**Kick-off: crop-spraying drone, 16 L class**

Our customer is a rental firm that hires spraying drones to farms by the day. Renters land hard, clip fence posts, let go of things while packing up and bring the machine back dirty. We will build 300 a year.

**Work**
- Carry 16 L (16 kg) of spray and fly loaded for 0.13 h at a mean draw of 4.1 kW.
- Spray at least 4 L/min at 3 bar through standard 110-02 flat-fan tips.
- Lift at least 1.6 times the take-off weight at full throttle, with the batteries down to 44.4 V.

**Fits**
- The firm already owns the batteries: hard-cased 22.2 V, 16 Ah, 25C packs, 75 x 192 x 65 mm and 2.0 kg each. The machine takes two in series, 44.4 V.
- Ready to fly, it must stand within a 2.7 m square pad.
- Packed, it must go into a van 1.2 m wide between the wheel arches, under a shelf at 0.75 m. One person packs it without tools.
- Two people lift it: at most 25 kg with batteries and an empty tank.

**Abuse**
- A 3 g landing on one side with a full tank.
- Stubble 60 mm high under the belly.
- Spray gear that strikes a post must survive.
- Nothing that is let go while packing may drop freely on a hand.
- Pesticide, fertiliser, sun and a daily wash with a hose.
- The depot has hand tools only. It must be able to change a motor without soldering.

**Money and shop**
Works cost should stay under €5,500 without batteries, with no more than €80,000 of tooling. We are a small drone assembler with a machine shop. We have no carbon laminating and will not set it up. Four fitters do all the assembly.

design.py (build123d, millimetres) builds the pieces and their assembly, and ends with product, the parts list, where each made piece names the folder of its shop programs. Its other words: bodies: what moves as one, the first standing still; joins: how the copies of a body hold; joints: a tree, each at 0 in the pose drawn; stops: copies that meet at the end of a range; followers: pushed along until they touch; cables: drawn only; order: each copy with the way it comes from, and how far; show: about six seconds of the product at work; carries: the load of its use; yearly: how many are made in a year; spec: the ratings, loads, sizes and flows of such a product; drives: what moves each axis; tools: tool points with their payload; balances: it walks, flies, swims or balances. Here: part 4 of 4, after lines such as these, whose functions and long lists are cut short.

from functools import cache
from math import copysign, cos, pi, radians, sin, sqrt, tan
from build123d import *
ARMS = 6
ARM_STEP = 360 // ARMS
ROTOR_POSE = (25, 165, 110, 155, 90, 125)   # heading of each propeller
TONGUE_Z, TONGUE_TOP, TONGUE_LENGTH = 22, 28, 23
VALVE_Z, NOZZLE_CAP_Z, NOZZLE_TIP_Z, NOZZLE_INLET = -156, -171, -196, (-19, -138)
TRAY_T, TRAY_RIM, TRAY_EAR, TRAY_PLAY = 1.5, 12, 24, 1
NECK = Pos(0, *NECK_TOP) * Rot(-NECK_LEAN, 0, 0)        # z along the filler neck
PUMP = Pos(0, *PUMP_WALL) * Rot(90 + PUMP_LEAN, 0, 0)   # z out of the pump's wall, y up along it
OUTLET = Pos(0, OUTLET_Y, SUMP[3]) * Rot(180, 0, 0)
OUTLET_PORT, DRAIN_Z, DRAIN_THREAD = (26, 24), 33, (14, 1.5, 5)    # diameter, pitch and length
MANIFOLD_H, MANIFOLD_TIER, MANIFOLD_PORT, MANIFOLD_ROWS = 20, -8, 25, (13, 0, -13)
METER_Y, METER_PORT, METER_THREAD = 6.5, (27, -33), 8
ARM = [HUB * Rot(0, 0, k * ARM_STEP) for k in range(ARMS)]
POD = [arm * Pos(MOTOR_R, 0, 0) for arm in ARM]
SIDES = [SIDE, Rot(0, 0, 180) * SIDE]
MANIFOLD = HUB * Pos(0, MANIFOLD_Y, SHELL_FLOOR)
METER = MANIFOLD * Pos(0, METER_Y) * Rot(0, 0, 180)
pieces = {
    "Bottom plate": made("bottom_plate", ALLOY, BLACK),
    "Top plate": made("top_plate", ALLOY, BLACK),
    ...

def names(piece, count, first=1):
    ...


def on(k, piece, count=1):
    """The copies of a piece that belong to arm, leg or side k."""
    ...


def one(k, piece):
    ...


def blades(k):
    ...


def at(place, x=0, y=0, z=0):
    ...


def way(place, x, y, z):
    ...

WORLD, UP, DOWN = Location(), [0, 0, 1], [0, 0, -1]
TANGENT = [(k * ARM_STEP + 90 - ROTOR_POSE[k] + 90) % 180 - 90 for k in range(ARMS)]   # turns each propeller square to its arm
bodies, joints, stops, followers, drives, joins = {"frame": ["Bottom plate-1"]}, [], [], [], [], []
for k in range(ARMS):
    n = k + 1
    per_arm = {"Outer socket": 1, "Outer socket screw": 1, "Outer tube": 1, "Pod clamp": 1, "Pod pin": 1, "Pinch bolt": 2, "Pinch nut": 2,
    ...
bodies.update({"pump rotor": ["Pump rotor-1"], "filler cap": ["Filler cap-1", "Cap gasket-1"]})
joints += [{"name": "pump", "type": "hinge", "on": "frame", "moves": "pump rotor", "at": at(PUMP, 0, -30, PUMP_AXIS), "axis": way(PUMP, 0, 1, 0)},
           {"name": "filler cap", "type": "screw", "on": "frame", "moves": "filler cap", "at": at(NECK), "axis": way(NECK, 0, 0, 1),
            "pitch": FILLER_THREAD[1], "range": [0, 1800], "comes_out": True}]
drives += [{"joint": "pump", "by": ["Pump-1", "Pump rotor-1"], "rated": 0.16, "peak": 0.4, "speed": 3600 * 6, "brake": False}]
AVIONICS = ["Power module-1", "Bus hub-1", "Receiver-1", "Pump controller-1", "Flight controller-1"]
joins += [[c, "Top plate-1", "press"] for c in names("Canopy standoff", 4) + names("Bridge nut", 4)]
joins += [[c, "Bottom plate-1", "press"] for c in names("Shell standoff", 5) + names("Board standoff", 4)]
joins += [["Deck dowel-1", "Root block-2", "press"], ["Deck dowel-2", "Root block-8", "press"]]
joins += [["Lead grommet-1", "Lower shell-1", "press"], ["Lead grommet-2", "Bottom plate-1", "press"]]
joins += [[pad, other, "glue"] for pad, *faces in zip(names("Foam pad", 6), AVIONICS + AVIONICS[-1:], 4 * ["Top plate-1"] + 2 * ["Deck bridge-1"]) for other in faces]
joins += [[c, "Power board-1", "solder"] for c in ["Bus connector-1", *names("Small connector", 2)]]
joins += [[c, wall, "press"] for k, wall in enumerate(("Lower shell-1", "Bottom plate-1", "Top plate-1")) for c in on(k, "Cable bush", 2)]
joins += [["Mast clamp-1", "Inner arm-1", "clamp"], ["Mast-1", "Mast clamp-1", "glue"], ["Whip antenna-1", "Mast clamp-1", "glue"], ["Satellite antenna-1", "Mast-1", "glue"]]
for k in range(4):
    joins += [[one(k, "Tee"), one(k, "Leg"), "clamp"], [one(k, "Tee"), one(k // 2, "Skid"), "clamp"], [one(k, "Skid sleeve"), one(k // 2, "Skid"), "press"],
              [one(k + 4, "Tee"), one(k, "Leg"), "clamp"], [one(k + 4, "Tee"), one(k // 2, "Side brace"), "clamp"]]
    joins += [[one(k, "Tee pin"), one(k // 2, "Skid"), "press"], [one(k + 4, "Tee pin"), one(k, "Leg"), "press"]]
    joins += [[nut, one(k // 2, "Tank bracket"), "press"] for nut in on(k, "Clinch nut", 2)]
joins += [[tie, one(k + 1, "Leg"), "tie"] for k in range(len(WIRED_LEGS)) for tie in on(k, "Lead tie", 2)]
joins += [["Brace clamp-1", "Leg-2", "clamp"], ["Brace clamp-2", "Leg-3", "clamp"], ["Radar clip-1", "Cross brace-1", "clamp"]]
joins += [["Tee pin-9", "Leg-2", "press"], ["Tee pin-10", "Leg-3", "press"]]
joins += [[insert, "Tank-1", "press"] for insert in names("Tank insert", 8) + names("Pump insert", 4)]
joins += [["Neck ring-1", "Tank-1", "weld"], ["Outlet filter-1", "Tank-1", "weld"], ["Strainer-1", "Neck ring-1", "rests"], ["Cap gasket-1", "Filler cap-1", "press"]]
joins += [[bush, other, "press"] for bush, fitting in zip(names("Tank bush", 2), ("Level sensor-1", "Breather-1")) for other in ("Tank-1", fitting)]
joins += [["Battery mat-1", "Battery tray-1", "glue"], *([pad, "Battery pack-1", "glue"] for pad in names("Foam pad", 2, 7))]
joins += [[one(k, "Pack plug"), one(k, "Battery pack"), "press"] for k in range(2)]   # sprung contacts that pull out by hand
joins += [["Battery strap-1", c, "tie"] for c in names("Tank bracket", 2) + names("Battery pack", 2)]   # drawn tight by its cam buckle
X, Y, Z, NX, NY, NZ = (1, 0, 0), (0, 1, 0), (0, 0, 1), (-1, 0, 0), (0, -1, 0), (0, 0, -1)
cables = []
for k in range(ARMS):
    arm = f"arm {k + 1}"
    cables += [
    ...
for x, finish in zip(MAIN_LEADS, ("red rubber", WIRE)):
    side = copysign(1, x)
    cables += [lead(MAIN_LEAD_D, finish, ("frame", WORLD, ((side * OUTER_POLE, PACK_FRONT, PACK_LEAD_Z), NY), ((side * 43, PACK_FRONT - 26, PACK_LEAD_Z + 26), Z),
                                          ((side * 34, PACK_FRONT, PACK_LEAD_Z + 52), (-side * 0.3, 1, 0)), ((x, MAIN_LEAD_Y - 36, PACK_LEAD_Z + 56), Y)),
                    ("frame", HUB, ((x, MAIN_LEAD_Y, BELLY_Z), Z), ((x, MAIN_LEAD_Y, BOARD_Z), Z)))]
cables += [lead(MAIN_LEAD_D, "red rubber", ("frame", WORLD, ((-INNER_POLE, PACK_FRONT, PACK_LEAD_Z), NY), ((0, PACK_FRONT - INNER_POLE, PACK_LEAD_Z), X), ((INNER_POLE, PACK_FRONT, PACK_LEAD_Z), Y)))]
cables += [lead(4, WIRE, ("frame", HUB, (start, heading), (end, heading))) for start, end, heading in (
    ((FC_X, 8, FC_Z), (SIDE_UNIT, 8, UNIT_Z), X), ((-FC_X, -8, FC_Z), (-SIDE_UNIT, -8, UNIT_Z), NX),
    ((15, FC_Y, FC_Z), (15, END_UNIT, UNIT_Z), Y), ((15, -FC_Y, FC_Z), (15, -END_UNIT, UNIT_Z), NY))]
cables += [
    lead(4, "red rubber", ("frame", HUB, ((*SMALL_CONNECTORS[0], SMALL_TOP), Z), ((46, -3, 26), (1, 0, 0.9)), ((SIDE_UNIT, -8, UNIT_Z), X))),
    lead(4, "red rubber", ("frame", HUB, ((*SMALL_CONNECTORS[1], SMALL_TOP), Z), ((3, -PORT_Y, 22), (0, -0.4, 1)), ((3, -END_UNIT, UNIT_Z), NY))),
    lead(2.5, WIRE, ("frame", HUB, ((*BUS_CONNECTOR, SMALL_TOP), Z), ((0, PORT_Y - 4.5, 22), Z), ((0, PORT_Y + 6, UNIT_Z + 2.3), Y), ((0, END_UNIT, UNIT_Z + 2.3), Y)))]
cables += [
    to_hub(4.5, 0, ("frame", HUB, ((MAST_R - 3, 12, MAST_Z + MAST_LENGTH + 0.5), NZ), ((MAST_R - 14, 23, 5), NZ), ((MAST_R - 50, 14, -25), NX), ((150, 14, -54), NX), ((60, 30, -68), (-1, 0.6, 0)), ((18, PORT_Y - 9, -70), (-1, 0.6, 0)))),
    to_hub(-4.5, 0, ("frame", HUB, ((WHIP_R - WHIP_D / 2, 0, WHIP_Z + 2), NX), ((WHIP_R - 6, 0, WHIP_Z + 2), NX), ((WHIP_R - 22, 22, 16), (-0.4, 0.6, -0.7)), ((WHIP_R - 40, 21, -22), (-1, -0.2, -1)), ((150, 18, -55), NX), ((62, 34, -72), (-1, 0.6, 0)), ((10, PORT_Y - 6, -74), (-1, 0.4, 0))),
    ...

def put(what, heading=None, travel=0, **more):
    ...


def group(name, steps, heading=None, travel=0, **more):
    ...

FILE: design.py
def arm_steps(k):
    out, back, left, right = (way(ARM[k], *v) for v in (X, NX, Y, NY))
    inner, outer = on(k, "Bearing inner ring", 2), on(k, "Bearing outer ring", 2)
    washers, liners, bungs = (on(k, piece, 2) for piece in ("Friction washer", "Cable liner", "Arm bung"))
    springs = on(k, "Drag spring", 3)
    eye = [put(one(k, "Outer socket")), put(washers[0], right, 8), put(washers[1], left, 8)]
    hinge = [put(one(k, "Inner socket")), put(one(k, "Lever stop"), UP, 15), put([one(k, "Catch body"), one(k, "Catch ball")], UP, 12), *group(f"eye {k + 1}", eye, out, 40),
             put(one(k, "Hinge pin"), right, 45), *(put(c, left, 16) for c in (*springs, one(k, "Pin washer"), one(k, "Pin nut"))),
             put(one(k, "Lock cam"), path=[[0, 0, -TONGUE_Z - 2], [80 * v for v in out]]), put(liners[0], back, 55), put(liners[1], out, 55),
             put(one(k, "Lock spring"), UP, 12), put(one(k, "Lock lever"), UP, 12), put(one(k, "Lever washer"), UP, 8), put(one(k, "Lever screw"), UP, 15)]
    controller = [put(one(k, "Motor controller")), put(one(k, "Lamp plug"), DOWN, 8)]
    bell = [put(one(k, "Motor bell")), put(one(k, "Magnet ring"), DOWN, 12), put(one(k, "Motor shaft"), UP, 50)]
    motor = [put(one(k, "Motor base")), put(one(k, "Phase bush"), DOWN, 10), put([outer[1], inner[1]], DOWN, 35), put([one(k, "Bearing spacer"), one(k, "Shaft spacer")], DOWN, 30), put([outer[0], inner[0]], DOWN, 12),
             put(one(k, "Stator key"), UP, 30), put(one(k, "Stator"), UP, 30), *group(f"bell {k + 1}", bell, UP, 40), put(one(k, "Thrust washer"), DOWN, 8), put(one(k, "Shaft screw"), DOWN, 18)]
    nozzle = [put(one(k, "Stalk mount")), put(one(k, "Stalk boot"), DOWN, 20), put(on(k, "Ear clamp", 2), DOWN, 50), put(one(k, "Stalk"), DOWN, 22),
              put([one(k, part) for part in ("Nozzle body", "Nozzle cap", "Nozzle tip")], DOWN, 18)]
    mast = [put("Mast clamp-1", out, 170), put("Mast bolt-1", left, 25), put("Mast nut-1", right, 12)] * (k == 0)
    return [put(one(k, "Inner arm")), *(put(root, back, 70) for root in on(k, "Root block", 2)[::-1]), put(on(k, "Block screw", 2), right, 12),
            put(on(k, "Root dowel", 2), DOWN, 12), put(one(k, "Arm grommet"), out, 245), *mast, put(bungs[0], out, 24),
            *group(f"hinge {k + 1}", hinge, out, 45), *group(f"tube {k + 1}", [put(one(k, "Outer tube")), put(bungs[1], back, 22)], out, 45),
            put([one(k, "Inner socket screw"), one(k, "Outer socket screw")], right, 12),
            put(one(k, "Pod clamp"), out, 85), put(one(k, "Pod pin"), UP, 12), put(one(k, "Lamp board"), out, 15), put(one(k, "Lamp lens"), out, 12),
            *group(f"stalk {k + 1}", nozzle, DOWN, 16), put(on(k, "Pinch bolt", 2) + on(k, "Stalk bolt", 2), right, 45), put(on(k, "Pinch nut", 2) + on(k, "Stalk nut", 2), left, 25),
            put(one(k, "Controller housing"), UP, 10), put(on(k, "Housing dowel", 2), UP, 12), put(one(k, "Harness liner"), UP, 35),
            *group(f"controller {k + 1}", controller, UP, 30), put(one(k, "Housing lid"), UP, 8),
            *group(f"motor {k + 1}", motor, UP, 12), put(on(k, "Pod screw", 4), DOWN, 55), put(one(k, "Phase plug"), UP, 16),
            put(one(k, "Plug cover"), path=[[0, 0, 5], [45 * v for v in back]]), put(on(k, "Lid screw", 2), UP, 18)]


def propeller_steps(k):
    return [put(one(k, "Propeller hub")), put(on(k, "Blade pin", 2), DOWN, 22), put(on(k, "Blade shim", 2), UP, 18),
            *(step for blade, bush in zip(blades(k), on(k, "Blade bush", 2)) for step in group(blade.lower(), [put(bush), put(blade, UP, 12)], UP, 25)),
            put(on(k, "Blade spring", 2), UP, 8), put(one(k, "Cap plate"), UP, 8), put(on(k, "Blade washer", 2), UP, 8), put(on(k, "Blade screw", 2), UP, 14)]


def side_steps(s):
    legs, outboard, up, down = (2 * s, 2 * s + 1), way(SIDES[s], *X), way(SIDES[s], *Z), way(SIDES[s], *NZ)
    ends = [way(SIDES[s], *NY), way(SIDES[s], *Y)]
    return [put(one(s, "Skid")), *(put(one(k, "Tee"), end, 200) for k, end in zip(legs, ends)), *(put(one(k, "Skid sleeve"), end, 150) for k, end in zip(legs, ends)),
            put([one(k, "Leg") for k in legs], up, 40), put(on(s, "Tee bolt", 4), outboard, 42), put(on(s, "Tee nut", 4), [-v for v in outboard], 14),
            put(one(s, "Brace clamp"), up, 410), put(one(s + 8, "Tee pin"), [0, 1, 0], 30),
            *group(f"brace {s + 1}", [put(one(s, "Side brace")), *(put(one(k + 4, "Tee"), end, 40) for k, end in zip(legs, ends))], up, 255),
            put(on(s, "Tee pin", 2) + on(s + 2, "Tee pin", 2), outboard, 30)], down


order = [put("Bottom plate-1"), put(names("Board standoff", 4), DOWN, 14), put(names("Shell standoff", 5), UP, 30),
         put([*on(1, "Cable bush", 2), "Lead grommet-2"], UP, 8), put(names("Leg socket", 4), DOWN, 10), put(names("Leg screw", 16), UP, 16)]
for k in range(ARMS):
    order += [*group(f"arm {k + 1}", arm_steps(k), UP, 60), put(on(k, "Root screw", 4), DOWN, 16)]
order += [put(names("Deck dowel", 2), UP, 12),
          *group("deck", [put("Top plate-1"), put(names("Canopy standoff", 4), DOWN, 36), put(names("Bridge nut", 4), DOWN, 8), put(on(2, "Cable bush", 2), UP, 8)], UP, 20),
          put(names("Deck screw", 24), UP, 16),
          *group("board", [put("Power board-1"), put(names("Arm socket", 6) + names("Small connector", 2) + ["Bus connector-1"], UP, 8)], UP, 90),
          put(names("Board screw", 4), UP, 55),
          *(put(one(k, "Arm plug"), path=[[10 * v for v in way(ARM[k], *X)], [0, 0, 14], [-30 * v for v in way(ARM[k], *X)], [0, 0, 40]]) for k in range(ARMS)),
          put("Deck bridge-1", UP, 10), put(names("Bridge screw", 4), UP, 12),
          *group("belly", [put("Lower shell-1"), put([*names("Cable bush", 2), "Lead grommet-1"], DOWN, 8)], DOWN, 75),
          put(names("Shell screw", 3), DOWN, 14), put("Manifold-1", DOWN, 8), put(names("Manifold screw", 2), DOWN, 36), put("Flow meter-1", DOWN, 14)]
for s in range(2):
    steps, down = side_steps(s)
    order += group(f"side {s + 1}", steps, down, 40)
order += [put(["Leg bolt-1", "Leg bolt-4"], [0, -1, 0], 42), put(["Leg bolt-2", "Leg bolt-3"], [0, 1, 0], 42),
          put(["Leg nut-1", "Leg nut-4"], [0, 1, 0], 14), put(["Leg nut-2", "Leg nut-3"], [0, -1, 0], 14)]
PUMP_OUT, NECK_UP = way(PUMP, *Z), way(NECK, *Z)
tank = [put("Tank-1"), *(put(on(k, "Tank insert", 4), heading, 16) for k, heading in enumerate((UP, DOWN))), put(names("Pump insert", 4), PUMP_OUT, 16),
        put("Neck ring-1", NECK_UP, 10), put("Outlet filter-1", DOWN, 10), put("Drain plug-1", DOWN, 10),
        put("Tank bush-1", DOWN, 10), put("Level sensor-1", DOWN, 22), put("Tank bush-2", UP, 10), put("Breather-1", UP, 22),
        put(["Pump-1", "Pump rotor-1"], PUMP_OUT, 90), put(names("Pump washer", 4), PUMP_OUT, 90), put(names("Pump screw", 4), PUMP_OUT, 90),
        put("Battery tray-1", UP, 10), put(names("Tray washer", 4), UP, 16), put(names("Tray screw", 4), UP, 22), put("Battery mat-1", UP, 16)]
for s in range(2):
    tank += group(f"bracket {s + 1}", [put(one(s, "Tank bracket")), put(on(s, "Clinch nut", 4), way(SIDES[s], *NX), 8)], [1 - 2 * s, 0, 0], 40)
order += [*group("tank", tank + [put(names("Bracket screw", 4), DOWN, 20)], [0, 1, 0], 330),
          *(put(on(s + 2, "Tee bolt", 4), way(SIDES[s], *X), 42) for s in range(2)),
          *group("cross brace", [put("Cross brace-1"), put("Radar clip-1", UP, 16), put("Height radar-1", DOWN, 12), put(names("Radar screw", 2), UP, 20)], [0, 1, 0], 60),
          put(names("Brace bolt", 2), [0, 1, 0], 28), put(names("Brace nut", 2), [0, -1, 0], 14),
          put(names("Foam pad", 6), UP, 10), put(AVIONICS, UP, 25), put(["Mast-1", "Whip antenna-1"], UP, 16), put("Satellite antenna-1", UP, 12),
          put(names("Hose tie", 18) + names("Lead tie", 6), in_place="tied"), put(names("Hose coupler", 6), DOWN, 10),
          put(names("Rim seal", 6), UP, 40), put("Canopy-1", UP, 90), put(names("Canopy washer", 4), UP, 8), put(names("Canopy screw", 4), UP, 14),
          *(step for k in range(ARMS) for step in group(f"propeller {k + 1}", propeller_steps(k), UP, 10)), put(names("Propeller screw", 24), UP, 32),
          put("Strainer-1", NECK_UP, 68), *group("cap", [put("Filler cap-1"), put("Cap gasket-1", way(NECK, *NZ), 20)], NECK_UP, 20),
          *group("packs", [put("Battery pack-1"), put(names("Foam pad", 2, 7), [1, 0, 0], 8), put("Battery pack-2", [1, 0, 0], 8)], path=[[0, 0, TRAY_RIM + 1], [0, -230, 0]]),
          put("Battery strap-1", in_place="threaded"), put(names("Pack plug", 2), [0, -1, 0], 16)]


def each(joint, value):
    return {joint.format(k + 1): value(k) for k in range(ARMS)}


def spun(k, turns):
    return (-1) ** k * 360 * turns + TANGENT[k]


BLADE_TURN = [round((ROTOR_POSE[k] + TANGENT[k] - k * ARM_STEP) % 360) == 90 for k in range(ARMS)]   # blade a then lies left of its arm
show = [{"light": True, "seconds": 0.3},
        {"move": each("rotor {}", lambda k: spun(k, 6)) | {"pump": 2880}, "seconds": 3.2, "steady": True},
        {"move": each("lock {}", lambda k: 90) | each("blade {}a", lambda k: (75 if BLADE_TURN[k] else -75)) | each("blade {}b", lambda k: (-75 if BLADE_TURN[k] else 75)), "seconds": 0.8},
        {"move": each("fold {}", lambda k: 90), "seconds": 1.1},
        {"move": each("fold {}", lambda k: 0), "seconds": 1.1}]

product = {
    "name": "Six-rotor crop-spraying drone, 16 L",
    "yearly": 300,
    "pieces": pieces,
    "bodies": bodies,
    "joins": joins,
    "joints": joints,
    "stops": stops,
    "followers": followers,
    "drives": drives,
    "tools": [{"on": "Tank-1", "at": [0, -15, 255], "payload_kg": 16}],
    "balances": True,
    "cables": cables,
    "order": order,
    "show": show,
    "carries": [{"on": ["Tank-1"], "newtons": 160}],
    "spec": {"grams": 21200, "volts": 44.4, "watts": 4100, "run_hours": 0.13,
             "loads": [{"on": "Motor base-1", "newtons": 150, "way": UP}],
             "flows": [{"of": "water", "bar": 0, "in": at(NECK, z=8), "out": at(OUTLET, OUTLET_PORT[0] - 1, 0, OUTLET_PORT[1]), "bore": 5},
                       {"of": "water", "bar": 3, "in": at(METER, METER_PORT[0] - 1, 0, METER_PORT[1]), "out": at(MANIFOLD, MANIFOLD_PORT - 1, 0, MANIFOLD_TIER), "bore": 3},
                       {"of": "water", "bar": 3, "in": at(POD[0], NOZZLE_INLET[0], 0, NOZZLE_INLET[1] - 1), "out": at(POD[0], z=NOZZLE_TIP_Z + 1), "bore": 1}]},
}
